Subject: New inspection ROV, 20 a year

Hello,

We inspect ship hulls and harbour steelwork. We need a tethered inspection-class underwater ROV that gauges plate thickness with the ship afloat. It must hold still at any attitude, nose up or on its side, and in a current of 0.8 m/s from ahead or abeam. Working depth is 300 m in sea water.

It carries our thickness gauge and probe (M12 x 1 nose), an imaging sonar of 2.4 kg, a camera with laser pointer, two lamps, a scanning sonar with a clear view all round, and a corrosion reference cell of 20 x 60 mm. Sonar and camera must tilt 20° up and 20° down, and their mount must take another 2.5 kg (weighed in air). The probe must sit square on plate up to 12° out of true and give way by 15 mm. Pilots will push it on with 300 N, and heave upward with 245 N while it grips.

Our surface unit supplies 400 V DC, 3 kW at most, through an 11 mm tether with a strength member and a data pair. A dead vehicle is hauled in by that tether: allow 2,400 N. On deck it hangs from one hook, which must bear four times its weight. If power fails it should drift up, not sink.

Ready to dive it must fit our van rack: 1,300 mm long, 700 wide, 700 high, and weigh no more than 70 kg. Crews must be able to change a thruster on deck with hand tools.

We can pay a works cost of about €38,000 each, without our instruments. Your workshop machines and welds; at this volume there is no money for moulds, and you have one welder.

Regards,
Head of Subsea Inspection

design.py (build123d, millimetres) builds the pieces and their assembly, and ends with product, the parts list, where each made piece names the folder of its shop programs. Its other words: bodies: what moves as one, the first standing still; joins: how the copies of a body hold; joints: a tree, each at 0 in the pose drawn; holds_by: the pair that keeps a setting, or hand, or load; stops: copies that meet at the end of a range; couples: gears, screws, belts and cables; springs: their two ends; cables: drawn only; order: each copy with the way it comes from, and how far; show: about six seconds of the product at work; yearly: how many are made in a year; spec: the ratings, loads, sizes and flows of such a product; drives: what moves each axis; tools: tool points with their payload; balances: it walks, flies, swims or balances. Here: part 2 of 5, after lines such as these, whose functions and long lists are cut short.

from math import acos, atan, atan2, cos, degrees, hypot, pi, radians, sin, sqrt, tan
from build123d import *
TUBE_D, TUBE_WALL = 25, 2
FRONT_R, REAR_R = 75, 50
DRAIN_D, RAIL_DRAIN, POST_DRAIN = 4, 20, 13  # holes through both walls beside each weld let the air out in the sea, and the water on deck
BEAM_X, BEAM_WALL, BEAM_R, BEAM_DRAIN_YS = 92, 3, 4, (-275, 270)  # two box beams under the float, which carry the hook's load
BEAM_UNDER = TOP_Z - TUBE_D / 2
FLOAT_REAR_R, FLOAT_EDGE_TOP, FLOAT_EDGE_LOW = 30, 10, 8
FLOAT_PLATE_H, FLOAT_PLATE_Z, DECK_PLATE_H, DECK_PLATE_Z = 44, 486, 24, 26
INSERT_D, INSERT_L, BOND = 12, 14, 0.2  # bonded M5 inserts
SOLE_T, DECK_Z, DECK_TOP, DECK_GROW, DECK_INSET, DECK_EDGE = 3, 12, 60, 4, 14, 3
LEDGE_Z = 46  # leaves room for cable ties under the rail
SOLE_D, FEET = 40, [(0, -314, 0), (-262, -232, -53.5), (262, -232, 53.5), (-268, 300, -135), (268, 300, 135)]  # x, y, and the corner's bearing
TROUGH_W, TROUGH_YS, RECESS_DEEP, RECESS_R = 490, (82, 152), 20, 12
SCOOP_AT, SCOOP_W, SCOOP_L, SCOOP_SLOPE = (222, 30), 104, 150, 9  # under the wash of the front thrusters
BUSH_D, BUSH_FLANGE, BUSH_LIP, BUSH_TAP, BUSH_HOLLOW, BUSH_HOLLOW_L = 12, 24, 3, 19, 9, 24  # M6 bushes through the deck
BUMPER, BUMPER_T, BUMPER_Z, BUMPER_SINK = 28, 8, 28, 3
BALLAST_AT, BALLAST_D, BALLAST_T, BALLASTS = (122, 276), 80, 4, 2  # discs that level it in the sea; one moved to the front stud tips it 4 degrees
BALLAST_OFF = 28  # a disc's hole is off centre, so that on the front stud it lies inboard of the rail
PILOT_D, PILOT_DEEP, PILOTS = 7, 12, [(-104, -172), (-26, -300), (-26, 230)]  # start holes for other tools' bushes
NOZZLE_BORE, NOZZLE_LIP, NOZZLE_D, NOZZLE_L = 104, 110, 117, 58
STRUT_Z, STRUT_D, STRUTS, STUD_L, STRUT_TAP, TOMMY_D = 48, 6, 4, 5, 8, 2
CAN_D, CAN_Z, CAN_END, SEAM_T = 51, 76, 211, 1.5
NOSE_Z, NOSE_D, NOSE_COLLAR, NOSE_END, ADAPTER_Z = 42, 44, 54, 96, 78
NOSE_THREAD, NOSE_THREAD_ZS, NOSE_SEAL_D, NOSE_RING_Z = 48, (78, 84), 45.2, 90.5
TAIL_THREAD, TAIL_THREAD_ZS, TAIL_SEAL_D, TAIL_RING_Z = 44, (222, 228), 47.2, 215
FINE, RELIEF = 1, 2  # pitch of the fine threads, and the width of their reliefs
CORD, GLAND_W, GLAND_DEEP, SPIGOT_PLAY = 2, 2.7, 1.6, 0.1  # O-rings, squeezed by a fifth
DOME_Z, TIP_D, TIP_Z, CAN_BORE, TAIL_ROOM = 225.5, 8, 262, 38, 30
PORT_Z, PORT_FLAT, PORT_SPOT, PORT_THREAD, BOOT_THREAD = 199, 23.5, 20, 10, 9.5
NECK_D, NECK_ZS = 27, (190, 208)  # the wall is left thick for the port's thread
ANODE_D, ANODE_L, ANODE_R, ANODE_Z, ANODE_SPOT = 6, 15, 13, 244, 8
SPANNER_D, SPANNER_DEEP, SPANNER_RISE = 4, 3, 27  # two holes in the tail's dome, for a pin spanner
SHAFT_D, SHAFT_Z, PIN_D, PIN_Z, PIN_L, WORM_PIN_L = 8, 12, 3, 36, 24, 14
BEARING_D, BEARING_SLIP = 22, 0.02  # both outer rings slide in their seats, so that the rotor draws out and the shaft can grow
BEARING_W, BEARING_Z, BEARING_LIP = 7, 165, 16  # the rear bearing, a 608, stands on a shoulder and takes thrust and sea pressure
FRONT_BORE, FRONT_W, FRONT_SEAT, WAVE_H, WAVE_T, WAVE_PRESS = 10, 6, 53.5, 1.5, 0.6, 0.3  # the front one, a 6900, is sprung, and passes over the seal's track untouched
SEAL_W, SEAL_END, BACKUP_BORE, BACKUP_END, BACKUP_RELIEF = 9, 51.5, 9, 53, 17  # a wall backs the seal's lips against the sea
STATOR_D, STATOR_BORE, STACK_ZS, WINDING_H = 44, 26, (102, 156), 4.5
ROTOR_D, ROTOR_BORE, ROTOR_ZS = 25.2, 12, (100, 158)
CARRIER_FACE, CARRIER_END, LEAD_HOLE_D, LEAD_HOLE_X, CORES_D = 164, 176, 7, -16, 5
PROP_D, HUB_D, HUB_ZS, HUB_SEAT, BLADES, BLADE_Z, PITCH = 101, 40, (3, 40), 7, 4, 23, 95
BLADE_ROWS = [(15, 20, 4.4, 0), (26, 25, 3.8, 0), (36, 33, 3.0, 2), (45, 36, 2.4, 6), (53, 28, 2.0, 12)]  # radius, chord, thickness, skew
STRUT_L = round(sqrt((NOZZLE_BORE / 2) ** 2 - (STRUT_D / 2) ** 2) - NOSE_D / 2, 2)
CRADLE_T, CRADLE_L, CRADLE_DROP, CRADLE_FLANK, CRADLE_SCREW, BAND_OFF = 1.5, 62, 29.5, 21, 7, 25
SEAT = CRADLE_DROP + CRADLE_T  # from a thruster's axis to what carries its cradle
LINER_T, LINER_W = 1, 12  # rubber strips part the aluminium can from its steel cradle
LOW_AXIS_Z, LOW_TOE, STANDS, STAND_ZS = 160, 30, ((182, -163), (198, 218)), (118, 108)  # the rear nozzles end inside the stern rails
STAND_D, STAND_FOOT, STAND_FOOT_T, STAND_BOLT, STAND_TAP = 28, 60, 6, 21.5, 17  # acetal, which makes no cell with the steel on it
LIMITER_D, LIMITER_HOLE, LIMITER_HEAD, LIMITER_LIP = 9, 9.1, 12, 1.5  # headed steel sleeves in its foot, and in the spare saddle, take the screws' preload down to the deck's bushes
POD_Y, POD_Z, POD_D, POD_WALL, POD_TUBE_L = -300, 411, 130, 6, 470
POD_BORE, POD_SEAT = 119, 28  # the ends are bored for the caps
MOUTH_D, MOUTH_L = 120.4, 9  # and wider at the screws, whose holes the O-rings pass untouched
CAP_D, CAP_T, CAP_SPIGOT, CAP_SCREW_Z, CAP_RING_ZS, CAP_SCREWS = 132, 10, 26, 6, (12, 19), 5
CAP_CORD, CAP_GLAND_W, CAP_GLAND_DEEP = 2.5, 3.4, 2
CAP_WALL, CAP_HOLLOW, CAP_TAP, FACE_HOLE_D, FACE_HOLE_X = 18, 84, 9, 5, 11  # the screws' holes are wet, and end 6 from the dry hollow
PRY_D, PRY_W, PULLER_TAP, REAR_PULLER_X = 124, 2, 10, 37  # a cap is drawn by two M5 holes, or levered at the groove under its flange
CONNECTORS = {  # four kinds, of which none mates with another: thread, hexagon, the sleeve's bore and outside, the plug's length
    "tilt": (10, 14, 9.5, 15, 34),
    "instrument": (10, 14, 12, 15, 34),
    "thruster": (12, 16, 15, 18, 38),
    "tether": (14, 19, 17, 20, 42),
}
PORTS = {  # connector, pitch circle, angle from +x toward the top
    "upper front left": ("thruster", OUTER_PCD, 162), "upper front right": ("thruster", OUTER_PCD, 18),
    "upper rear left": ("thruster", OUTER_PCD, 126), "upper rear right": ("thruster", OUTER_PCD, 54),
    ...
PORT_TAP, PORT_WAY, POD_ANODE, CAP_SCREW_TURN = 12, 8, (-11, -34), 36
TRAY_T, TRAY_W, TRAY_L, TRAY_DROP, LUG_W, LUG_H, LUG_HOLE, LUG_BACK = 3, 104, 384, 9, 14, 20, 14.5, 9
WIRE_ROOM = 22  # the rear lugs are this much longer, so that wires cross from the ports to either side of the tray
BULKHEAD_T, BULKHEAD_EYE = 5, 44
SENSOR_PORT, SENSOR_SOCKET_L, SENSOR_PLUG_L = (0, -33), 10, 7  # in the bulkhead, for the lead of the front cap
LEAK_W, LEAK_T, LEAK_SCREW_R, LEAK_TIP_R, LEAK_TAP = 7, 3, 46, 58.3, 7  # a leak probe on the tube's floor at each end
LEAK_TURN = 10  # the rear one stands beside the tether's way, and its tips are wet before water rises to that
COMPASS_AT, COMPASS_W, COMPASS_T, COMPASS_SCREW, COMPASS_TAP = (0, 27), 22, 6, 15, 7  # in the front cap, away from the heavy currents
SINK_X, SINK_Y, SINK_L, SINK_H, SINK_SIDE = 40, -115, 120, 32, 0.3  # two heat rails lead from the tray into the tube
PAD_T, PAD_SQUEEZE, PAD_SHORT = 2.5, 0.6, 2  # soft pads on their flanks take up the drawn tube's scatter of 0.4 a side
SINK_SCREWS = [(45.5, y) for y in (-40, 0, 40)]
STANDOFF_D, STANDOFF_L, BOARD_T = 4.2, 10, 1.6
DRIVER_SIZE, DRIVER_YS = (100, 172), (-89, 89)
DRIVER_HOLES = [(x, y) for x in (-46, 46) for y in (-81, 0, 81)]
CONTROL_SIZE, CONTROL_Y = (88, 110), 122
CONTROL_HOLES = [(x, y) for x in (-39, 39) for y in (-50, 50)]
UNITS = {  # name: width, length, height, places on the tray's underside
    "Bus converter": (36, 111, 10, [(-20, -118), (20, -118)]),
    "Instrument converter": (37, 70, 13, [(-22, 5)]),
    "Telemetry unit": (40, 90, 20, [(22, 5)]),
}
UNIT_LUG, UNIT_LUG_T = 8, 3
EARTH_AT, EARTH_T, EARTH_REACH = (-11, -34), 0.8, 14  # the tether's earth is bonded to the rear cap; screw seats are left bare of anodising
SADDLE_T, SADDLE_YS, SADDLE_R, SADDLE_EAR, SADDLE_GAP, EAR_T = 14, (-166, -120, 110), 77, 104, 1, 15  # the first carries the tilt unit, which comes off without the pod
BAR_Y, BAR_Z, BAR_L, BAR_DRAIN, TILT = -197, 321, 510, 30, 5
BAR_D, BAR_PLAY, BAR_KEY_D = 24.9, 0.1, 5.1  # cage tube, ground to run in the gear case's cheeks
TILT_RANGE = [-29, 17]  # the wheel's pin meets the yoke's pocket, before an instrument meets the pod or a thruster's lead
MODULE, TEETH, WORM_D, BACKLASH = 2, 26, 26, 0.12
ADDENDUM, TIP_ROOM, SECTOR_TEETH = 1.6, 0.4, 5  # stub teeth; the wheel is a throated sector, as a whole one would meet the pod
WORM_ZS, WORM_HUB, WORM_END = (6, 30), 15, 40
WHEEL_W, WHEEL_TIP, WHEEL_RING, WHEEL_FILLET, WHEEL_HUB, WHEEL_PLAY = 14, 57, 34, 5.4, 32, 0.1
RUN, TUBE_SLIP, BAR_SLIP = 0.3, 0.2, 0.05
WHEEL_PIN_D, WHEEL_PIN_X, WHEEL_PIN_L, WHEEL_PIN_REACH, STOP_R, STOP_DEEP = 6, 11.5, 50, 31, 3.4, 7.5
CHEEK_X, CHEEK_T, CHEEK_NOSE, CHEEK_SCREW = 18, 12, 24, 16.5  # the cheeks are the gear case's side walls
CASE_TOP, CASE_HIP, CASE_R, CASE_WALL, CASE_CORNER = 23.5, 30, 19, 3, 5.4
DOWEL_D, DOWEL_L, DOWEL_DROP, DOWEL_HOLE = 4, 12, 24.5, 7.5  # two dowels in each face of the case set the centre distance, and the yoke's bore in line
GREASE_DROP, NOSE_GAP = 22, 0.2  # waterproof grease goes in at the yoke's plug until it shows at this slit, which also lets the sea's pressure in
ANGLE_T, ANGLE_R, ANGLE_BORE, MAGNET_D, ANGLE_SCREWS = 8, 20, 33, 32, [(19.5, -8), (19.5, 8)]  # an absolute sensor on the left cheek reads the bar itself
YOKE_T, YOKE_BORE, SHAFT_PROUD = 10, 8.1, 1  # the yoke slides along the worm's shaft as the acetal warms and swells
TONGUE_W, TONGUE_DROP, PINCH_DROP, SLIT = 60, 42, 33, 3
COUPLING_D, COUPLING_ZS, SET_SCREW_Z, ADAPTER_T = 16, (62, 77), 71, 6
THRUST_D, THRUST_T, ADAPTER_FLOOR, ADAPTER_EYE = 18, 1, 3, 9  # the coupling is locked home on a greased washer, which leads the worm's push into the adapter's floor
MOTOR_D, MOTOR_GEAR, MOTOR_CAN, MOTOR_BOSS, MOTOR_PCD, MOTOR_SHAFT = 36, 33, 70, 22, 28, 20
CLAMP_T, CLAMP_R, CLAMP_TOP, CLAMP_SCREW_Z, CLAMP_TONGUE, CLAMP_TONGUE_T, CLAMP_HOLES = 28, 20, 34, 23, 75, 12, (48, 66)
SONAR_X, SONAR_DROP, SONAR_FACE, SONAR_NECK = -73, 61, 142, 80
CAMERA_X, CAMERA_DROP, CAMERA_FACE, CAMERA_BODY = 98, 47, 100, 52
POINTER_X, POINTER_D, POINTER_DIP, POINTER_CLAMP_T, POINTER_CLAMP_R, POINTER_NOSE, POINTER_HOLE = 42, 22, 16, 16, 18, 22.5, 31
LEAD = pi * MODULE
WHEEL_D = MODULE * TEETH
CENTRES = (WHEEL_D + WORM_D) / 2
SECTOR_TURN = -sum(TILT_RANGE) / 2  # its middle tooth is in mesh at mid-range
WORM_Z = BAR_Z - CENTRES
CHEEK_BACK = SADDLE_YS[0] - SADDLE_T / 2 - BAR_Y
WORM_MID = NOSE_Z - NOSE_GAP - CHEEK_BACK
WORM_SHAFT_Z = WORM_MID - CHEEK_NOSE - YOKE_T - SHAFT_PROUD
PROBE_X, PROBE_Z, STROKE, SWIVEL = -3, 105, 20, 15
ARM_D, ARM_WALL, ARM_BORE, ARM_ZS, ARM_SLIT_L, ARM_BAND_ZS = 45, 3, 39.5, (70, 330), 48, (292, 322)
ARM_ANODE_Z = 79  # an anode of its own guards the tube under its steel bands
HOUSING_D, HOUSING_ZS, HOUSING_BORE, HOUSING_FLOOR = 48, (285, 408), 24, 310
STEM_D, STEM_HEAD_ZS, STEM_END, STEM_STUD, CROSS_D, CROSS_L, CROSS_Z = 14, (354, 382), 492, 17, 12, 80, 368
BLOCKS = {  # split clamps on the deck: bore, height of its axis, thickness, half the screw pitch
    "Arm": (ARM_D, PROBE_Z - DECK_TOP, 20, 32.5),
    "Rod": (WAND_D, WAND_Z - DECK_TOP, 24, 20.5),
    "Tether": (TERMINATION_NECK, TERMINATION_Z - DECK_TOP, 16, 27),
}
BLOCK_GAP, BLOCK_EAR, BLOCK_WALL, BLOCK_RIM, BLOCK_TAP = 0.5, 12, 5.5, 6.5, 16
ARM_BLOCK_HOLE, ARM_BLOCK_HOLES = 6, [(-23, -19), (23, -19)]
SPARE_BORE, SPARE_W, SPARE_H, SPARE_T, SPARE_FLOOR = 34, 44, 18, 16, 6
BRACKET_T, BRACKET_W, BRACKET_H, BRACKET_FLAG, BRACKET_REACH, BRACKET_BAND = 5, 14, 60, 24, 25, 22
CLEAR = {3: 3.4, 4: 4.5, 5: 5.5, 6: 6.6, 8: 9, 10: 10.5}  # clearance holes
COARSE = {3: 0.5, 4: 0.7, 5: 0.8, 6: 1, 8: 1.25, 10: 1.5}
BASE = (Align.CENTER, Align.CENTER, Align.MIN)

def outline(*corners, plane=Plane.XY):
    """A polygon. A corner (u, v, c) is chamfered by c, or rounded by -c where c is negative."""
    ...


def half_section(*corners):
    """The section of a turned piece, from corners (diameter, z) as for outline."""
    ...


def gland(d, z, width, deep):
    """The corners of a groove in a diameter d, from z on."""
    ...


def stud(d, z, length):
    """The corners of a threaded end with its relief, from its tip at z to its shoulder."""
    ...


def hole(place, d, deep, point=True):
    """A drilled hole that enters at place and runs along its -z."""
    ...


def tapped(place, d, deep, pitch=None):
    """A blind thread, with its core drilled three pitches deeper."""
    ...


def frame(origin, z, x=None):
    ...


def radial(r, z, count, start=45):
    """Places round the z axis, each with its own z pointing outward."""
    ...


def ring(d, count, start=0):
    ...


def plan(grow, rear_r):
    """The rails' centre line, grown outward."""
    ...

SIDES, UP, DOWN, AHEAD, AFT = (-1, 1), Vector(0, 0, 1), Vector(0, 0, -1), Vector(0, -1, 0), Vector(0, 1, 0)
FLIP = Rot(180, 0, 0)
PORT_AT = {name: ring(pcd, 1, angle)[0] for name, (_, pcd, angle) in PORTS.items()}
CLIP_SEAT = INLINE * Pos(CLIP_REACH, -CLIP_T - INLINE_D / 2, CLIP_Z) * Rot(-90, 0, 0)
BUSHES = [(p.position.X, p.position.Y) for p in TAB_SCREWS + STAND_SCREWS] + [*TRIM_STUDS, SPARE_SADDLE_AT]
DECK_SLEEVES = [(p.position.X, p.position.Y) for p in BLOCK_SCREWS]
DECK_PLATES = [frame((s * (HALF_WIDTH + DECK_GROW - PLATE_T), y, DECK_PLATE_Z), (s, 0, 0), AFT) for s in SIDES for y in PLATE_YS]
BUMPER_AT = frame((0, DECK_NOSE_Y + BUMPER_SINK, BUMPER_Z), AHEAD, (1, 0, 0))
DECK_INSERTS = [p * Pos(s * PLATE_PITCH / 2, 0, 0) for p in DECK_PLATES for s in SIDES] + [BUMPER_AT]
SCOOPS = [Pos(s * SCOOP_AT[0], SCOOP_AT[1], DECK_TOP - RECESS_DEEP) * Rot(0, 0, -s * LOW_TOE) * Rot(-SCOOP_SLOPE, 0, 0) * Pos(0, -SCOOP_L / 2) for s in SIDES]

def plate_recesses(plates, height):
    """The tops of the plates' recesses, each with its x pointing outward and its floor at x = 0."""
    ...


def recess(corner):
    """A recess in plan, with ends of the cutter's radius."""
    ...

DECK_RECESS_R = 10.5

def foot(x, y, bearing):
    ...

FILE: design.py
def make_deck():
    with BuildPart() as part:
        extrude(plan(DECK_GROW, FLOAT_REAR_R).moved(Pos(0, 0, DECK_Z)), LEDGE_Z - DECK_Z, dir=UP)
        fillet(part.edges().group_by(Axis.Z)[0], DECK_EDGE)
        extrude(plan(-DECK_INSET, REAR_R - DECK_INSET).moved(Pos(0, 0, LEDGE_Z)), DECK_TOP - LEDGE_Z, dir=UP)
        for corner in FEET:
            extrude(foot(*corner).moved(Pos(0, 0, SOLE_T)), DECK_Z - SOLE_T, dir=UP)
        with BuildSketch(Plane.XY.offset(DECK_TOP)):
            with Locations((0, sum(TROUGH_YS) / 2)):
                RectangleRounded(TROUGH_W, TROUGH_YS[1] - TROUGH_YS[0], RECESS_R)
        extrude(amount=-RECESS_DEEP, mode=Mode.SUBTRACT)
        for place in SCOOPS:
            with BuildSketch(place):
                RectangleRounded(SCOOP_W, SCOOP_L, RECESS_R)
            extrude(amount=2 * RECESS_DEEP, mode=Mode.SUBTRACT)
        for place in plate_recesses(DECK_PLATES, DECK_PLATE_H):
            extrude(recess(DECK_RECESS_R).moved(place), place.position.Z, dir=DOWN, mode=Mode.SUBTRACT)
        with Locations(BUMPER_AT):
            Box(3 * BUMPER, 2 * DECK_TOP, BUMPER_T, align=BASE, mode=Mode.SUBTRACT)  # flat for the bumper
        with Locations(*[(x, y, DECK_TOP) for x, y in BUSHES + DECK_SLEEVES]):
            Hole((BUSH_D + BOND) / 2)
        add([hole(p, INSERT_D + BOND, INSERT_L) for p in [*DECK_INSERTS, CLIP_SEAT]], mode=Mode.SUBTRACT)
        add([hole(Pos(x, y, DECK_TOP), PILOT_D, PILOT_DEEP) for x, y in PILOTS], mode=Mode.SUBTRACT)
    return part.part


BUSH_L = DECK_TOP - DECK_Z


def bush_section(bore):
    return half_section((bore, -BUSH_LIP), (BUSH_FLANGE, -BUSH_LIP, 0.5), (BUSH_FLANGE, 0), (BUSH_D, 0), (BUSH_D, BUSH_L, 0.6), (bore, BUSH_L))


def make_deck_bush():
    with BuildPart() as part:
        revolve(bush_section(0), Axis.Z)
        add([tapped(Pos(0, 0, BUSH_L), 6, BUSH_TAP), hole(Pos(0, 0, -BUSH_LIP) * FLIP, BUSH_HOLLOW, BUSH_HOLLOW_L)], mode=Mode.SUBTRACT)
    return part.part


def make_deck_sleeve():
    with BuildPart() as part:
        revolve(bush_section(CLEAR[6]), Axis.Z)
    return part.part


def make_sole():
    with BuildPart() as part:
        Cylinder(SOLE_D / 2, SOLE_T, align=BASE)
    return part.part


def make_trim_weight():
    with BuildPart() as part:
        with BuildSketch():
            with Locations((BALLAST_OFF, 0)):
                Circle(BALLAST_D / 2)
            Circle(CLEAR[6] / 2, mode=Mode.SUBTRACT)
        extrude(amount=BALLAST_T)
    return part.part


def make_bumper():
    with BuildPart() as part:
        with BuildSketch():
            RectangleRounded(BUMPER, BUMPER + 4, 2)
            Circle(CLEAR[5] / 2, mode=Mode.SUBTRACT)
        extrude(amount=BUMPER_T)
    return part.part


STAND_H = LOW_AXIS_Z - SEAT - DECK_TOP


def make_thruster_stand():
    with BuildPart() as part:
        revolve(half_section((0, 0), (STAND_FOOT - 0.5, 0, 0.5), (STAND_FOOT - 0.5, STAND_FOOT_T, 0.8), (STAND_D, STAND_FOOT_T, -1.5), (STAND_D, STAND_H, 0.5), (0, STAND_H)), Axis.Z)
        add([hole(Pos(0, s * STAND_BOLT, STAND_FOOT_T), LIMITER_HOLE, STAND_FOOT_T) for s in SIDES], mode=Mode.SUBTRACT)
        add([tapped(Pos(0, s * CRADLE_SCREW, STAND_H), 4, STAND_TAP) for s in SIDES], mode=Mode.SUBTRACT)
    return part.part


def block_taps(name):
    """The mouths of a foot's M6 holes: for the cap's screws, and for the bolts from under the deck."""
    _, high, _, screw = BLOCKS[name]
    return [Pos(s * screw, y, 0) * Rot(turn, 0, 0) for s in SIDES for y, turn in ((-BLOCK_GAP, -90), (-high, 90))]


def block(name, cap):
    """Half of a split clamp about the z axis: the cap above it, or the foot below."""
    bore, high, thick, screw = BLOCKS[name]
    w, ear = screw + BLOCK_RIM, BLOCK_GAP + BLOCK_EAR
    with BuildPart() as part:
        with BuildSketch() as side:
            if cap:
                add(outline((-w, BLOCK_GAP), (w, BLOCK_GAP), (w, ear, 1), (-w, ear, 1)))
                Circle(bore / 2 + BLOCK_WALL)
                split(bisect_by=Plane.XZ.offset(-BLOCK_GAP), keep=Keep.BOTTOM)
                fillet([v for v in side.vertices() if abs(v.Y - ear) < 0.01 and abs(v.X) < screw], 3.4)
            else:
                add(outline((-w, -high, 1), (w, -high, 1), (w, -BLOCK_GAP), (-w, -BLOCK_GAP)))
            Circle(bore / 2, mode=Mode.SUBTRACT)
            if name == "Arm" and not cap:
                with Locations(*ARM_BLOCK_HOLES):
                    Circle(ARM_BLOCK_HOLE / 2, mode=Mode.SUBTRACT)
        extrude(amount=thick / 2, both=True)
        with Locations(*[Pos(s * screw, 0, 0) * Rot(90, 0, 0) for s in SIDES]):
            Cylinder((CLEAR[6] if cap else 6 - COARSE[6]) / 2, 4 * high, mode=Mode.SUBTRACT)
        if not cap:
            add([hole(p, 6, BLOCK_TAP, False) for p in block_taps(name)], mode=Mode.SUBTRACT)
    return part.part


def make_arm_block():
    return block("Arm", False)


def make_arm_cap():
    return block("Arm", True)


def make_rod_block():
    return block("Rod", False)


def make_rod_cap():
    return block("Rod", True)


def make_tether_block():
    return block("Tether", False)


def make_tether_cap():
    return block("Tether", True)


def make_spare_saddle():
    with BuildPart() as part:
        with BuildSketch():
            add(outline((-SPARE_W / 2, 0, 5), (SPARE_W / 2, 0, 5), (SPARE_W / 2, SPARE_H), (-SPARE_W / 2, SPARE_H)))
            with Locations((0, SPARE_H)):
                RectangleRounded(SPARE_BORE, 2 * (SPARE_H - SPARE_FLOOR), 11, mode=Mode.SUBTRACT)
        extrude(amount=SPARE_T / 2, both=True)
        with Locations(Rot(90, 0, 0)):
            Cylinder(LIMITER_HOLE / 2, 2 * SPARE_H, mode=Mode.SUBTRACT)
    return part.part


# ======== Thruster
def make_nozzle():
    with BuildPart() as part:
        revolve(half_section((NOZZLE_BORE, 0, 0.6), (NOZZLE_LIP, 0, 0.6), (NOZZLE_D, STRUT_Z - 8), (NOZZLE_D, NOZZLE_L, -2), (NOZZLE_LIP - 1, NOZZLE_L), (NOZZLE_BORE, STRUT_Z + 5)), Axis.Z)
        add([hole(p, CLEAR[3], 10) for p in radial(NOZZLE_D / 2, STRUT_Z, STRUTS)], mode=Mode.SUBTRACT)
    return part.part


def strut_section(d, length, stud_l):
    """A rod with an M4 stud below z = 0."""
    return half_section(*stud(4, -stud_l, stud_l), (d, 0), (d, length, 0.2), (0, length))


TOMMY_AT = radial(STRUT_D / 2, STRUT_L / 2, 1, 90)[0]  # a bar in this hole tightens the strut, which bends least here


def make_nozzle_strut():
    with BuildPart() as part:
        revolve(strut_section(STRUT_D, STRUT_L, STUD_L), Axis.Z)
        add([tapped(Pos(0, 0, STRUT_L), 3, STRUT_TAP), hole(TOMMY_AT, TOMMY_D, STRUT_D)], mode=Mode.SUBTRACT)
    return part.part


FRONT_Z = FRONT_SEAT + WAVE_H
STRUT_SEATS, STRUT_SEAT_TAP = radial(NOSE_D / 2, STRUT_Z, STRUTS), STUD_L + 1.2


def make_motor_nose():
    a, b = NOSE_THREAD_ZS
    land, root, seat, mouth = NOSE_SEAL_D - SPIGOT_PLAY, NOSE_THREAD - 1.6 * FINE, BEARING_D + BEARING_SLIP, FRONT_Z + FRONT_W
    outside = [(BEARING_D, NOSE_Z, 0.5), (NOSE_D, NOSE_Z, 1), (NOSE_D, 58), (NOSE_COLLAR, 68), (NOSE_COLLAR, CAN_Z, 0.5), (root, CAN_Z), (root, a), (NOSE_THREAD, a), (NOSE_THREAD, b, 0.7), (land, b)]
    outside += [*gland(land, NOSE_RING_Z, GLAND_W, GLAND_DEEP - SPIGOT_PLAY / 2), (land, NOSE_END, 0.8)]
    inside = [(CAN_BORE, NOSE_END, 0.5), (CAN_BORE, ADAPTER_Z), (CAN_BORE - 3, ADAPTER_Z), (CAN_BORE - 3, mouth + 0.5), (seat, mouth + 0.5, 0.5), (seat, FRONT_SEAT)]
    inside += [(BACKUP_RELIEF, FRONT_SEAT), (BACKUP_RELIEF, BACKUP_END), (BACKUP_BORE, BACKUP_END), (BACKUP_BORE, SEAL_END), (BEARING_D, SEAL_END)]
    with BuildPart() as part:
        revolve(half_section(*outside, *inside), Axis.Z)
        add([tapped(p, 4, STRUT_SEAT_TAP) for p in STRUT_SEATS], mode=Mode.SUBTRACT)
    return part.part


def make_motor_can():
    a, b = TAIL_THREAD_ZS
    land, root, run_out = TAIL_SEAL_D - SPIGOT_PLAY, TAIL_THREAD - 1.6 * FINE, NOSE_THREAD_ZS[1] + 0.5
    outside = [(NOSE_THREAD, CAN_Z), (CAN_D, CAN_Z, 0.3), (CAN_D, CAN_END, 0.3), (land, CAN_END), *gland(land, TAIL_RING_Z, GLAND_W, GLAND_DEEP - SPIGOT_PLAY / 2)]
    outside += [(land, a - RELIEF, 0.6), (root, a - RELIEF), (root, a), (TAIL_THREAD, a), (TAIL_THREAD, b, 0.7)]
    inside = [(CAN_BORE, b, 0.5), *gland(CAN_BORE, NECK_ZS[1], NECK_ZS[0] - NECK_ZS[1], (CAN_BORE - NECK_D) / 2), (CAN_BORE, CARRIER_END)]
    inside += [(STATOR_D + 0.05, CARRIER_END), (STATOR_D + 0.05, NOSE_END + 2), (NOSE_SEAL_D, NOSE_END + 0.5), (NOSE_SEAL_D, run_out + 2 * RELIEF), (NOSE_SEAL_D + 1.2, run_out + RELIEF)]
    inside += [(NOSE_THREAD + 0.2, run_out + RELIEF), (NOSE_THREAD + 0.2, run_out), (NOSE_THREAD, run_out)]
    with BuildPart() as part:
        revolve(half_section(*outside, *inside), Axis.Z)
        with Locations(*radial(PORT_FLAT, PORT_Z, 1, 0)):
            Cylinder(PORT_SPOT / 2, CAN_D, align=BASE, mode=Mode.SUBTRACT)
            Cylinder(PORT_THREAD / 2, CAN_D / 2, mode=Mode.SUBTRACT)  # M10 x 1 port
    return part.part


def make_seam_ring():
    with BuildPart() as part:
        revolve(half_section((TAIL_SEAL_D + 0.3, 0), (CAN_D, 0), (CAN_D, SEAM_T), (TAIL_SEAL_D + 0.3, SEAM_T)), Axis.Z)
    return part.part


SPANNER_HOLES = [Pos(0, 0, DOME_Z) * Rot(s * (90 - SPANNER_RISE), 0, 0) * Pos(0, 0, CAN_D / 2) for s in SIDES]


def make_tail_cap():
    r, start, (a, b) = CAN_D / 2, CAN_END + SEAM_T, TAIL_THREAD_ZS
    neck, floor = DOME_Z + sqrt(r**2 - (TIP_D / 2) ** 2), b + 0.5 + 1.5 * RELIEF
    with BuildPart() as part:
        revolve(half_section((0, start), (CAN_D, start, 0.3), (CAN_D, DOME_Z), (0, DOME_Z)), Axis.Z)
        with Locations((0, 0, DOME_Z)):
            Sphere(r, arc_size1=0, align=(Align.CENTER, Align.CENTER, Align.MIN))
        revolve(half_section((0, neck - 1), (TIP_D, neck - 1), (TIP_D, TIP_Z, 0.8), (0, TIP_Z)), Axis.Z)
        room = [(0, start), (TAIL_SEAL_D + 1, start), (TAIL_SEAL_D, start + 1.4), (TAIL_SEAL_D, a - 1.5), (TAIL_THREAD, a - 1.5), (TAIL_THREAD, b + 0.5), (TAIL_THREAD + 0.2, b + 0.5), (TAIL_THREAD + 0.2, floor), (TAIL_ROOM, floor), (TAIL_ROOM, floor + 3), (0, floor + 3)]
        revolve(half_section(*room), Axis.Z, mode=Mode.SUBTRACT)
        with Locations((ANODE_R, 0, ANODE_Z)):
            Cylinder(ANODE_SPOT / 2, r, align=BASE, mode=Mode.SUBTRACT)
        add([tapped(Pos(ANODE_R, 0, ANODE_Z), 3, STUD_L), *[hole(p, SPANNER_D, SPANNER_DEEP) for p in SPANNER_HOLES]], mode=Mode.SUBTRACT)
    return part.part


def make_bearing_carrier():
    rim, face, seat = STATOR_D - 3, CARRIER_FACE, BEARING_Z + BEARING_W
    with BuildPart() as part:
        revolve(half_section((rim, STACK_ZS[1]), (STATOR_D, STACK_ZS[1], 0.3), (STATOR_D, CARRIER_END, 0.6), (BEARING_LIP, CARRIER_END), (BEARING_LIP, seat), (BEARING_D + BEARING_SLIP, seat), (BEARING_D + BEARING_SLIP, face, 0.5), (rim, face)), Axis.Z)
        add(hole(Pos(LEAD_HOLE_X, 0, CARRIER_END), LEAD_HOLE_D, CARRIER_END - face), mode=Mode.SUBTRACT)
    return part.part


SHOULDER_D, FRONT_SHOULDER = 11, 12.5
# Ground: the seal's track, which is hard chromed, and the two bearing seats, to k5. The seal goes on over a thimble that covers the pin's hole
JOURNALS = ((SHAFT_D, SHAFT_Z, FRONT_Z), (FRONT_BORE, FRONT_Z, FRONT_Z + FRONT_W), (SHAFT_D, BEARING_Z, BEARING_Z + BEARING_W + 0.5))


def front_journal(z, stock):
    """The corners from the seal's track up to the shoulder behind a front bearing that begins at z."""
    seat = FRONT_BORE + 2 * stock
    return [(SHAFT_D + 2 * stock, z), (seat, z, 0.3 + stock), (seat, z + FRONT_W), (FRONT_SHOULDER, z + FRONT_W, 0.3)]


def shaft_section(stock=0):
    (a, b), (_, rear, end), d = ROTOR_ZS, JOURNALS[2], SHAFT_D + 2 * stock
    seat, collar = ROTOR_BORE - 0.03, ROTOR_BORE + 1.5
    middle = [(FRONT_SHOULDER, a - 4), (collar, a - 3), (collar, a), (seat, a), (seat, b + 1), (SHOULDER_D, b + 3), (SHOULDER_D, rear, 0.3)]
    return half_section((0, SHAFT_Z), (d, SHAFT_Z, 0.7 + stock), *front_journal(FRONT_Z, stock), *middle, (d, rear), (d, end, 0.5 + stock), (0, end))


def make_propeller_shaft():
    with BuildPart() as part:
        revolve(shaft_section(), Axis.Z)
        add([tapped(Pos(0, 0, SHAFT_Z) * FLIP, 4, 10), hole(radial(SHAFT_D, PIN_Z, 1, 0)[0], PIN_D, 2 * SHAFT_D)], mode=Mode.SUBTRACT)
    return part.part


def propeller(hand):
    a, b = HUB_ZS
    with BuildPart(mode=Mode.PRIVATE) as blade:
        for r, chord, thick, skew in BLADE_ROWS:
            slope = degrees(atan(PITCH / (2 * pi * r)))
            with BuildSketch(Plane(origin=(r, hand * skew, BLADE_Z + skew * tan(radians(slope))), x_dir=(0, 1, 0), z_dir=(1, 0, 0))):
                Ellipse(chord / 2, thick / 2, rotation=hand * slope)
        loft()
        Cylinder(PROP_D / 2, 4 * b, mode=Mode.INTERSECT)
    with BuildPart() as part:
        revolve(half_section((0, a), (HUB_D, a, -(HUB_D / 2 - 6)), (HUB_D, b, 0.6), (0, b)), Axis.Z)
        with PolarLocations(0, BLADES):
            add(blade.part)
        revolve(half_section((0, a), (8.6, a), (8.6, HUB_SEAT), (CLEAR[4], HUB_SEAT), (CLEAR[4], SHAFT_Z), (SHAFT_D + 0.2, SHAFT_Z), (SHAFT_D + 0.2, b - 0.6), (SHAFT_D + 1.4, b), (0, b)), Axis.Z, mode=Mode.SUBTRACT)
        with BuildSketch(Plane.YZ), Locations((0, PIN_Z + b / 2)):
            SlotCenterToCenter(b, PIN_D + 0.2, rotation=90)
        extrude(amount=PIN_L / 2 + 0.5, both=True, mode=Mode.SUBTRACT)  # round-bottomed slot for the drive pin
    return part.part


def make_right_propeller():
    return propeller(1)


def make_left_propeller():
    return propeller(-1)


def cradle_corners():
    """Half the trough's section, from the inner corner of its floor round the tip of one flank to the outer corner."""
    k, t = sqrt(0.5), CRADLE_T
    y = (CAN_D / 2 + LINER_T) / k - CRADLE_DROP
    tip = (CRADLE_DROP - CRADLE_FLANK * k, y + CRADLE_FLANK * k)
    return [(CRADLE_DROP, y, -t), tip, (tip[0] + t * k, tip[1] + t * k), (SEAT, y + t * tan(pi / 8), -2 * t)]


def make_cradle():
    half = cradle_corners()
    with BuildPart() as part:
        extrude(outline(*half, *[(x, -y, *r) for x, y, *r in half[::-1]]), CRADLE_L / 2, both=True)
        add([hole(Pos(SEAT, 0, s * CRADLE_SCREW) * Rot(0, 90, 0), CLEAR[4], CRADLE_T) for s in SIDES], mode=Mode.SUBTRACT)
    return part.part


def make_cradle_liner():
    with BuildPart() as part:
        Box(CRADLE_L, LINER_W, LINER_T, align=BASE)
    return part.part


# ======== Electronics pod
POD_HOLES = [end * p for end in (Pos(0, 0, 0), Pos(0, 0, POD_TUBE_L) * Rot(0, 180, 0)) for p in radial(POD_D / 2, CAP_SCREW_Z, CAP_SCREWS, CAP_SCREW_TURN)]


def make_pod_tube():
    end = [(POD_D - 2 * POD_WALL, POD_SEAT + 1), (POD_BORE, POD_SEAT), (POD_BORE, MOUTH_L + 2), (MOUTH_D, MOUTH_L), (MOUTH_D, 0, 0.4), (POD_D, 0, 0.5)]
    with BuildPart() as part:
        revolve(half_section(*end, *[(d, POD_TUBE_L - z, *c) for d, z, *c in end[::-1]]), Axis.Z)
        add([hole(p, CLEAR[4], 8) for p in POD_HOLES], mode=Mode.SUBTRACT)
    return part.part


CAP_LAND, CAP_STEP, CAP_L = POD_BORE - SPIGOT_PLAY, MOUTH_D - 2 * SPIGOT_PLAY, CAP_T + CAP_SPIGOT
CAP_TAPS = radial(CAP_STEP / 2, CAP_T + CAP_SCREW_Z, CAP_SCREWS, CAP_SCREW_TURN)
PULLER_HOLES, REAR_PULLER_HOLES = ([Pos(s * x, 0, 0) * FLIP for s in SIDES] for x in (FACE_HOLE_X, REAR_PULLER_X))
COMPASS_HOLES = [Pos(*COMPASS_AT, CAP_WALL) * Pos(s * COMPASS_SCREW, 0, 0) for s in SIDES]


def cap_corners():
    glands = [c for z in CAP_RING_ZS for c in gland(CAP_LAND, CAP_T + z, CAP_GLAND_W, CAP_GLAND_DEEP - SPIGOT_PLAY / 2)]
    return [(0, 0), (CAP_D, 0, 1), (CAP_D, CAP_T - PRY_W, 0.3), (PRY_D, CAP_T - PRY_W), (PRY_D, CAP_T), (CAP_STEP, CAP_T), (CAP_STEP, CAP_T + MOUTH_L - 0.5), (CAP_LAND, CAP_T + MOUTH_L + 1), *glands, (CAP_LAND, CAP_L, 1)]


def front_cap_section():
    return half_section(*cap_corners(), (CAP_HOLLOW, CAP_L, 0.5), (CAP_HOLLOW, CAP_WALL), (0, CAP_WALL))


def rear_cap_section():
    return half_section(*cap_corners(), (0, CAP_L))


def make_front_cap():
    with BuildPart() as part:
        revolve(front_cap_section(), Axis.Z)
        add([tapped(p, 4, CAP_TAP) for p in CAP_TAPS], mode=Mode.SUBTRACT)
        add([hole(Pos(0, 0, CAP_WALL), FACE_HOLE_D, CAP_WALL), tapped(Pos(0, 0, CAP_WALL), PORT_THREAD, 8, FINE)], mode=Mode.SUBTRACT)  # port of the depth sensor
        add([tapped(p, 5, PULLER_TAP) for p in PULLER_HOLES] + [tapped(p, 3, COMPASS_TAP) for p in COMPASS_HOLES], mode=Mode.SUBTRACT)
    return part.part


LUGS = [(s * (TRAY_W - LUG_W) / 2, LUG_HOLE - TRAY_DROP) for s in SIDES]
CAP_PORTS = [(CONNECTORS[PORTS[name][0]][0], at) for name, at in PORT_AT.items()] + [(PORT_THREAD, (0, 0))]  # thread and place; the middle one is the vent
REAR_LEAK = Rot(0, 0, LEAK_TURN) * Pos(0, -LEAK_SCREW_R, CAP_L)
FRONT_LEAK = Pos(0, -LEAK_SCREW_R, 0) * Rot(0, 180, 0)  # on the back of the bulkhead


def make_rear_cap():
    with BuildPart() as part:
        revolve(rear_cap_section(), Axis.Z)
        add([tapped(p, 4, CAP_TAP) for p in CAP_TAPS], mode=Mode.SUBTRACT)
        for d, (x, y) in CAP_PORTS:
            add([hole(Pos(x, y, 0) * FLIP, PORT_WAY, CAP_L), tapped(Pos(x, y, 0) * FLIP, d, PORT_TAP, FINE)], mode=Mode.SUBTRACT)
        add([tapped(Pos(x, y, CAP_L), 4, 11) for x, y in [*LUGS, EARTH_AT]] + [tapped(REAR_LEAK, 3, LEAK_TAP)], mode=Mode.SUBTRACT)
        add([tapped(Pos(*POD_ANODE, 0) * FLIP, 3, STUD_L), *[tapped(p, 5, PULLER_TAP) for p in REAR_PULLER_HOLES]], mode=Mode.SUBTRACT)
    return part.part


TOP_STANDOFFS = [(x, y + y0) for y0 in DRIVER_YS for x, y in DRIVER_HOLES]
LOW_STANDOFFS = [(x, y + CONTROL_Y) for x, y in CONTROL_HOLES]
UNIT_SCREWS = [(x, y + s * (length + UNIT_LUG) / 2) for _, length, _, places in UNITS.values() for x, y in places for s in SIDES]

SINKS = [Pos(0, SINK_Y, 0) * Rot(0, 0, turn) for turn in (0, 180)]
SINK_HOLES = [p * Pos(x, y, TRAY_T) for p in SINKS for x, y in SINK_SCREWS]


def make_tray():
    """Its -y end is screwed to the rear cap."""
    rear, end, t = -TRAY_L / 2 - WIRE_ROOM, TRAY_L / 2, TRAY_T
    with BuildPart() as part:
        Box(TRAY_W, TRAY_L - 2 * LUG_BACK, t, align=BASE)
        for x, _ in LUGS:
            side = [(rear, LUG_H), (rear, 0, -2 * t), (end, 0, -2 * t), (end, LUG_H), (end - t, LUG_H), (end - t, t, -t), (rear + t, t, -t), (rear + t, LUG_H)]
            extrude(outline(*side, plane=Plane.YZ.offset(x)), LUG_W / 2, both=True)
            with Locations(Pos(x, 0, LUG_HOLE) * Rot(90, 0, 0)):
                Cylinder(CLEAR[4] / 2, 2 * TRAY_L, mode=Mode.SUBTRACT)
        with Locations(*[(x, y, t) for x, y in TOP_STANDOFFS + LOW_STANDOFFS]):
            Hole(STANDOFF_D / 2, t)
        with Locations(*[(x, y, t) for x, y in UNIT_SCREWS]):
            Hole(1.5, t)  # M3
        with Locations(*SINK_HOLES):
            Hole(CLEAR[4] / 2, t)
    return part.part


SINK_R, SINK_STEP = POD_D / 2 - POD_WALL - PAD_T + PAD_SQUEEZE, TRAY_W / 2 + SINK_SIDE
SINK_LOW, SINK_TOP = TRAY_DROP - SINK_H / 2, TRAY_DROP + SINK_H / 2


def make_heat_rail():
    """Its foot lies under the tray beside a bus converter; its round flank stands squarely opposite the other rail's."""
    with BuildPart() as part:
        with BuildSketch(Plane.XZ):
            add(outline((SINK_X, SINK_LOW), (POD_D, SINK_LOW), (POD_D, SINK_TOP), (SINK_STEP, SINK_TOP), (SINK_STEP, 0), (SINK_X, 0)))
            with Locations((0, TRAY_DROP)):
                Circle(SINK_R, mode=Mode.INTERSECT)
        extrude(amount=SINK_L / 2, both=True)
        add([hole(Pos(x, y, 0), 4, -SINK_LOW) for x, y in SINK_SCREWS], mode=Mode.SUBTRACT)  # M4
    return part.part


def make_tray_bulkhead():
    with BuildPart() as part:
        with BuildSketch():
            Circle(POD_D / 2 - POD_WALL - 0.5)
            Circle(BULKHEAD_EYE / 2, mode=Mode.SUBTRACT)
            with Locations(*LUGS):
                Circle(2, mode=Mode.SUBTRACT)  # M4
            with Locations(SENSOR_PORT):
                Circle(PORT_THREAD / 2, mode=Mode.SUBTRACT)  # M10 x 1
            with Locations(FRONT_LEAK.position):
                Circle(1.5, mode=Mode.SUBTRACT)  # M3
        extrude(amount=BULKHEAD_T)
    return part.part


def board(size, holes):
    with BuildPart() as part:
        with BuildSketch():
            RectangleRounded(*size, 2)
            with Locations(*holes):
                Circle(1.6, mode=Mode.SUBTRACT)
        extrude(amount=BOARD_T)
    return part.part


def make_driver_board():
    return board(DRIVER_SIZE, DRIVER_HOLES)


def make_control_board():
    return board(CONTROL_SIZE, CONTROL_HOLES)


def saddle(ear, tongue=False):
    """Half a ring round the pod on the -y side, with an ear at each end."""
    low, axis = -SADDLE_GAP - ear, WORM_Z - POD_Z
    with BuildSketch(mode=Mode.PRIVATE) as side:
        Circle(SADDLE_R)
        add(outline((-SADDLE_EAR, 0), (-SADDLE_EAR, low, 1.5), (SADDLE_EAR, low, 1.5), (SADDLE_EAR, 0)))
        if tongue:
            add(outline((-TONGUE_W / 2, 0), (-TONGUE_W / 2, axis - 20), (-14, axis - TONGUE_DROP + 16, -6), (-14, axis - TONGUE_DROP, 2), (14, axis - TONGUE_DROP, 2), (14, axis - TONGUE_DROP + 16, -6), (TONGUE_W / 2, axis - 20), (TONGUE_W / 2, 0)))
        split(bisect_by=Plane.XZ.offset(SADDLE_GAP))
        fillet([v for v in side.vertices() if abs(hypot(v.X, v.Y) - SADDLE_R) < 0.01 and v.Y < -SADDLE_GAP - 1], 6)
        Circle(POD_D / 2, mode=Mode.SUBTRACT)
    return side.sketch


def saddle_half(ear):
    with BuildPart() as part:
        extrude(saddle(ear), SADDLE_T / 2, both=True)
        add([hole(Pos(s * BEAM_X, 0, 0) * Rot(-90, 0, 0), CLEAR[6], 2 * ear) for s in SIDES], mode=Mode.SUBTRACT)
    return part.part


def make_upper_saddle():
    return saddle_half(BEAM_UNDER - POD_Z - SADDLE_GAP)


def make_lower_saddle():
    return saddle_half(EAR_T)


CHEEK_HOLES = [(s * (CHEEK_X + CHEEK_T / 2), BAR_Z - POD_Z + k * CHEEK_SCREW) for s in SIDES for k in SIDES]
DOWELS = [(s * (CHEEK_X + CHEEK_T / 2), CENTRES - DOWEL_DROP) for s in SIDES]  # from the worm's axis
CARRIER_DOWELS = [Pos(x, y + WORM_Z - POD_Z, SADDLE_T / 2) for x, y in DOWELS]
PINCH_AT = Pos(14, WORM_Z - POD_Z - PINCH_DROP, 0) * Rot(0, 90, 0)


def make_tilt_carrier():
    """The front lower saddle, which also clamps the tilt drive's nose and carries the gear case."""
    with BuildPart() as part:
        with BuildSketch():
            add(saddle(EAR_T, tongue=True))
            with Locations((0, WORM_Z - POD_Z)):
                Circle(NOSE_D / 2, mode=Mode.SUBTRACT)
                Rectangle(SLIT, 2 * TONGUE_DROP, align=(Align.CENTER, Align.MAX), mode=Mode.SUBTRACT)
            with Locations(*CHEEK_HOLES):
                Circle(2, mode=Mode.SUBTRACT)  # M4
        extrude(amount=SADDLE_T / 2, both=True)
        add([hole(Pos(s * BEAM_X, 0, 0) * Rot(-90, 0, 0), CLEAR[6], 2 * EAR_T) for s in SIDES], mode=Mode.SUBTRACT)
        add([hole(PINCH_AT, CLEAR[5], 14, False), hole(PINCH_AT, 5, 30)], mode=Mode.SUBTRACT)  # M5 pinch screw
        add([hole(p, DOWEL_D, DOWEL_HOLE) for p in CARRIER_DOWELS], mode=Mode.SUBTRACT)
    return part.part


# ======== Tilt bar and drive
BAR_DRAINS = [radial(BAR_D / 2, s * (BAR_L / 2 - BAR_DRAIN), 1, 0)[0] for s in SIDES]  # its ends are plugged, and it floods here
BAR_KEYS = [radial(BAR_D / 2, x, 1, 90 + TILT)[0] for x in (SONAR_X, CAMERA_X)]  # for the clamps' shear screws
WHEEL_PIN = radial(0, WHEEL_PIN_X, 1, SECTOR_TURN - 90)[0]  # it points ahead, and is level at mid-range


def make_tilt_bar():
    with BuildPart() as part:
        with BuildSketch():
            Circle(BAR_D / 2)
            Circle(TUBE_D / 2 - TUBE_WALL, mode=Mode.SUBTRACT)
        extrude(amount=BAR_L / 2, both=True)
        add(hole(WHEEL_PIN * Pos(0, 0, TUBE_D), WHEEL_PIN_D, 2 * TUBE_D), mode=Mode.SUBTRACT)
        add([hole(p, DRAIN_D, 2 * TUBE_D) for p in BAR_DRAINS] + [hole(p, BAR_KEY_D, 2 * TUBE_WALL) for p in BAR_KEYS], mode=Mode.SUBTRACT)
    return part.part


CASE_L = CHEEK_BACK + CHEEK_NOSE
YOKE_HOLES = [(x, y + POD_Z - WORM_Z) for x, y in CHEEK_HOLES]
CASE_DOWELS = [Pos(x, y, z) * turn for z, turn in ((0, FLIP), (CASE_L, Rot(0, 0, 0))) for x, y in DOWELS]
BAR_SEAT = frame((-CHEEK_X - CHEEK_T, CENTRES, CHEEK_BACK), (-1, 0, 0), (0, 0, 1))
ANGLE_TAPS = [BAR_SEAT * Pos(-x, y) for x, y in ANGLE_SCREWS]


def shield(half, top, hip, r, corner):
    """Seen along the worm: upright sides from top down to hip, which then close in on a round of radius r about its axis."""
    touch = atan2(hip, half) - acos(r / hypot(half, hip))
    return outline((-half, top, corner), (-half, hip, -6), (0, r / sin(touch), -r), (half, hip, -6), (half, top, corner))


def case_outline():
    return shield(CHEEK_X + CHEEK_T, CENTRES + CASE_TOP, CENTRES - CASE_HIP, CASE_R, 1)


def case_room():
    return shield(CHEEK_X, CENTRES + CASE_TOP - CASE_WALL, CENTRES - CASE_HIP, CASE_R - CASE_WALL, -CASE_CORNER)


def make_gear_case():
    """Holds wheel and worm in their grease; the carrier shuts its back, and the yoke its front. The bar's two bearings are bored in line."""
    with BuildPart() as part:
        with BuildSketch():
            add(case_outline())
            add(case_room(), mode=Mode.SUBTRACT)
            with Locations(*YOKE_HOLES):
                Circle(CLEAR[4] / 2, mode=Mode.SUBTRACT)
        extrude(amount=CASE_L)
        add([hole(BAR_SEAT, BAR_D + BAR_PLAY, 2 * (CHEEK_X + CHEEK_T)), *[hole(p, 3, CHEEK_T) for p in ANGLE_TAPS]], mode=Mode.SUBTRACT)  # M3
        add([hole(p, DOWEL_D, DOWEL_HOLE) for p in CASE_DOWELS], mode=Mode.SUBTRACT)
    return part.part


def stop_pocket():
    """Its upper and lower walls are the tilt's stops: they meet the shoulder of the wheel pin's chamfered tip."""
    swing, reach = radians(TILT_RANGE[1] - TILT_RANGE[0]) / 2, WHEEL_PIN_REACH - 0.19 * WHEEL_PIN_D
    with BuildSketch(mode=Mode.PRIVATE) as pocket, Locations((WHEEL_PIN_X, CENTRES)):
        RectangleRounded(2 * WHEEL_PIN_D, round(2 * reach * sin(swing) + WHEEL_PIN_D * cos(swing), 2), STOP_R)
    return pocket.sketch


def make_worm_yoke():
    """The gear case's lid. It is the worm's second bearing, and takes no thrust."""
    with BuildPart() as part:
        extrude(case_outline(), YOKE_T, dir=UP)
        extrude(stop_pocket(), STOP_DEEP, mode=Mode.SUBTRACT)
        add([hole(Pos(0, 0, YOKE_T), YOKE_BORE, YOKE_T), *[hole(Pos(x, y, YOKE_T), CLEAR[4], YOKE_T) for x, y in YOKE_HOLES]], mode=Mode.SUBTRACT)
        add([hole(Pos(x, y, 0) * FLIP, DOWEL_D, DOWEL_HOLE) for x, y in DOWELS], mode=Mode.SUBTRACT)
        add(hole(Pos(0, CENTRES - GREASE_DROP, YOKE_T), 6, YOKE_T), mode=Mode.SUBTRACT)  # M6
    return part.part


PRESSURE = radians(20)
WORM_TIP, WORM_ROOT = WORM_D + 2 * ADDENDUM, WORM_D - 2 * (ADDENDUM + TIP_ROOM)
WORM_FLOOR = round(LEAD / 2 - (WORM_D - WORM_ROOT) * tan(PRESSURE), 2)
WORM_GROOVE = WORM_MID + radians(SECTOR_TURN) * WHEEL_D / 2  # where the sector's middle tooth stands in the thread
SECTOR_GAPS = [SECTOR_TURN + (k - SECTOR_TEETH / 2) * 360 / TEETH for k in range(SECTOR_TEETH + 1)]


def wheel_blank(throat=True):
    end, w, bore = CHEEK_X - WHEEL_PLAY, WHEEL_W / 2, BAR_D + BAR_SLIP
    with BuildSketch(Plane.XZ, mode=Mode.PRIVATE) as section:
        hub, tip = WHEEL_HUB / 2, WHEEL_TIP / 2
        add(outline((bore / 2, -end, 0.5), (hub, -end, 0.5), (hub, -w), (tip, -w), (tip, w), (hub, w), (hub, end, 0.5), (bore / 2, end, 0.5)))
        if throat:
            with Locations((CENTRES, 0)):
                Circle(WORM_D / 2 - ADDENDUM, mode=Mode.SUBTRACT)
    return section.sketch


def sector_outline():
    """A ring round the hub, and a fan that ends in the middle of the outer gaps."""
    r = WHEEL_TIP / 2 + 1
    first, middle, last = (ring(2 * r, 1, angle)[0] for angle in (SECTOR_GAPS[0], SECTOR_TURN, SECTOR_GAPS[-1]))
    with BuildSketch(mode=Mode.PRIVATE) as sector:
        with BuildLine():
            Polyline(last, (0, 0), first)
            ThreePointArc(first, middle, last)
        make_face()
        Circle(WHEEL_RING / 2)
        fillet([v for v in sector.vertices() if hypot(v.X, v.Y) < r - 1], WHEEL_FILLET)
    return sector.sketch


def wheel_flank(z, side):
    """A gap's flank in the plane z, from root to tip: the points that the worm's thread touches as the two turn."""
    pitch_r, deepest, points = WHEEL_D / 2, CENTRES - sqrt((WORM_TIP / 2 + TIP_ROOM / 4) ** 2 - z**2), []
    for k in range(7):
        x = deepest + (WHEEL_TIP / 2 - deepest) * k / 6
        r = hypot(CENTRES - x, z)
        thread_y = side * (LEAD / 4 + BACKLASH / 2 - (r - WORM_D / 2) * tan(PRESSURE)) + MODULE / 2 * atan2(z, CENTRES - x)
        slope = side * tan(PRESSURE) * (CENTRES - x) / r + MODULE / 2 * z / r**2
        y = (pitch_r - x) / slope
        points.append(Vector(x, y).rotate(Axis.Z, degrees((thread_y - y) / pitch_r)))
    return points


def tooth_gap():
    with BuildPart(mode=Mode.PRIVATE) as gap:
        for z in [k * (WHEEL_W + 1) / 6 for k in range(-3, 4)]:
            left, right = (wheel_flank(z, s) for s in SIDES)
            with BuildSketch(Plane.XY.offset(z)):
                with BuildLine():
                    Spline(*left)
                    Line(left[-1], right[-1])
                    Spline(*right[::-1])
                    SagittaArc(right[0], left[0], -0.4 * (right[0] - left[0]).length)
                make_face()
        loft()
    return gap.part


def make_worm_wheel():
    gap = tooth_gap()
    with BuildPart() as part:
        revolve(wheel_blank(), Axis.Z)
        extrude(sector_outline(), CHEEK_X, both=True, mode=Mode.INTERSECT)
        add([Rot(0, 0, angle) * gap for angle in SECTOR_GAPS], mode=Mode.SUBTRACT)
        add(hole(WHEEL_PIN * Pos(0, 0, WHEEL_HUB), WHEEL_PIN_D, 2 * WHEEL_HUB), mode=Mode.SUBTRACT)
    return part.part


def worm_blank():
    (a, b), bore = WORM_ZS, SHAFT_D + 0.03
    return half_section((bore, a, 0.4), (WORM_TIP, a, 1), (WORM_TIP, b, 1), (WORM_HUB, b), (WORM_HUB, WORM_END, 0.4), (bore, WORM_END, 0.4))


def make_worm():
    root, rise = WORM_ROOT / 2, (WORM_TIP - WORM_ROOT) / 2 + 0.1
    w0, w1 = WORM_FLOOR / 2, WORM_FLOOR / 2 + rise * tan(PRESSURE)
    with BuildPart(mode=Mode.PRIVATE) as turn:
        with BuildLine() as helix:
            Helix(LEAD, LEAD, root)
        sweep(outline((root, -w0), (root + rise, -w1), (root + rise, w1), (root, w0), plane=Plane.XZ), helix.line, is_frenet=True)
    with BuildPart() as part:
        revolve(worm_blank(), Axis.Z)
        for k in range(-3, 3):
            with Locations((0, 0, WORM_GROOVE + (k - 0.5) * LEAD)):
                add(turn.part, mode=Mode.SUBTRACT)
        add(hole(radial(WORM_HUB, PIN_Z, 1, 0)[0], PIN_D, 2 * WORM_HUB), mode=Mode.SUBTRACT)
    return part.part


def worm_shaft_section(stock=0):
    (a, b), d = COUPLING_ZS, SHAFT_D + 2 * stock
    socket = [(FRONT_SHOULDER, a - 1), (COUPLING_D + 1.5, a - 1, 0.5), (COUPLING_D + 1.5, b, 0.5), (0, b)]
    return half_section((0, WORM_SHAFT_Z), (d, WORM_SHAFT_Z, 0.3 + stock), *front_journal(FRONT_SEAT, stock), *socket)


def make_worm_shaft():
    b, socket = COUPLING_ZS[1], ADAPTER_Z + ADAPTER_T - MOTOR_SHAFT - 0.5
    with BuildPart() as part:
        revolve(worm_shaft_section(), Axis.Z)
        add([hole(Pos(0, 0, b), SHAFT_D, b - socket + 1), hole(radial(SHAFT_D, PIN_Z, 1, 0)[0], PIN_D, 2 * SHAFT_D), hole(radial(COUPLING_D, SET_SCREW_Z, 1, 0)[0], 4, COUPLING_D - 2, False)], mode=Mode.SUBTRACT)
    return part.part


def make_motor_adapter():
    seat = [(MOTOR_BOSS + 0.1, ADAPTER_T, 0.3), (MOTOR_BOSS + 0.1, ADAPTER_FLOOR), (ADAPTER_EYE, ADAPTER_FLOOR)]
    with BuildPart() as part:
        revolve(half_section((ADAPTER_EYE, 0), (CAN_BORE - 0.05, 0, 0.5), (CAN_BORE - 0.05, ADAPTER_T, 0.3), *seat), Axis.Z)
        add([hole(Pos(x, y, ADAPTER_T), CLEAR[3], ADAPTER_T) for x, y in ring(MOTOR_PCD, 4, 45)], mode=Mode.SUBTRACT)
    return part.part


CLAMP_SCREW = Pos(-CLAMP_R, CLAMP_SCREW_Z, 0) * Rot(0, -90, 0)
CLAMP_KEY = Pos(CLAMP_R, 0, 0) * Rot(0, 90, 0)


def clamp_outline():
    r, step = CLAMP_R, CLAMP_TONGUE_T - CLAMP_R
    return outline((-r, -r, -6), (CLAMP_TONGUE, -r, 1), (CLAMP_TONGUE, step, 1), (r, step, -5.4), (r, CLAMP_TOP, 8), (-r, CLAMP_TOP, -4))


def make_instrument_clamp():
    """Squeezes the bar. A nylon screw keys its aim, and shears at a knock before the worm wheel's teeth do."""
    r = CLAMP_R
    with BuildPart() as part:
        with BuildSketch():
            add(clamp_outline())
            Circle(BAR_D / 2, mode=Mode.SUBTRACT)
            Rectangle(SLIT, 2 * CLAMP_TOP, align=(Align.CENTER, Align.MIN), mode=Mode.SUBTRACT)
        extrude(amount=CLAMP_T / 2, both=True)
        add([hole(CLAMP_SCREW, CLEAR[6], r, False), hole(CLAMP_SCREW, 6, 2 * r + 2), hole(CLAMP_KEY, 5, r)], mode=Mode.SUBTRACT)
        add([hole(Pos(x, 0, 0) * Rot(-90, 0, 0), CLEAR[5], 2 * r) for x in CLAMP_HOLES], mode=Mode.SUBTRACT)
    return part.part


def make_pointer_clamp():
    r, tongue = POINTER_CLAMP_R, POINTER_HOLE + 7
    with BuildPart() as part:
        with BuildSketch():
            add(outline((-tongue, -r, 1), (r, -r, -8), (r, r, -12), (-POINTER_NOSE, r, -8), (-POINTER_NOSE, 6 - r, -3.4), (-tongue, 6 - r, 1)))
            Circle((BAR_D + TUBE_SLIP) / 2, mode=Mode.SUBTRACT)
        extrude(amount=POINTER_CLAMP_T / 2, both=True)
        add([hole(Pos(-POINTER_NOSE, 0, 0) * Rot(0, -90, 0), 5, POINTER_NOSE - 10), hole(Pos(-POINTER_HOLE, 0, 0) * Rot(-90, 0, 0), CLEAR[4], 2 * r)], mode=Mode.SUBTRACT)  # M5 set screw
    return part.part


def make_lamp_bracket():
    w, h, f, tip = BRACKET_W / 2, BRACKET_H / 2, BRACKET_FLAG / 2, BRACKET_REACH + BRACKET_FLAG / 2
    with BuildPart() as part:
        extrude(outline((-w, -h, -2), (w, -h, -2), (w, -f, -3), (tip, -f, -8), (tip, f, -8), (w, f, -3), (w, h, -2), (-w, h, -2)), BRACKET_T)
        with Locations((BRACKET_REACH, 0, BRACKET_T)):
            Hole(CLEAR[6] / 2)
    return part.part


# ======== Probe arm and rod
ARM_ANODE = radial(ARM_D / 2, ARM_ANODE_Z, 1, 90)[0]


def make_arm_tube():
    """Free flooding; its front end is bored for the housing."""
    (a, b), raw, seat = ARM_ZS, ARM_D - 2 * ARM_WALL, HOUSING_ZS[0] - 2
    with BuildPart() as part:
        revolve(half_section((raw, a, 0.8), (ARM_D, a, 0.8), (ARM_D, b, 0.4), (ARM_BORE, b, 0.4), (ARM_BORE, seat), (raw, seat - 1)), Axis.Z)
        with BuildSketch(Plane.YZ):
            with Locations((0, ARM_ZS[1])):
                SlotOverall(2 * ARM_SLIT_L, 4, rotation=90)
        extrude(amount=ARM_D, both=True, mode=Mode.SUBTRACT)  # slits, drawn shut by two bands
        add(hole(ARM_ANODE, 3, 2 * ARM_WALL), mode=Mode.SUBTRACT)  # M3
    return part.part


def cross_slot():
    with BuildSketch(Plane.YZ, mode=Mode.PRIVATE) as slot:
        with Locations((0, CROSS_Z - STROKE / 2)):
            SlotOverall(STROKE + CROSS_D + 0.1, CROSS_D + RUN, rotation=90)
    return slot.sketch


KEY_HOLE = radial(HOUSING_D / 2, CROSS_Z, 1, -90)[0]
CROSS_LOCK = radial(HOUSING_BORE / 2, CROSS_Z, 1, -90)[0]
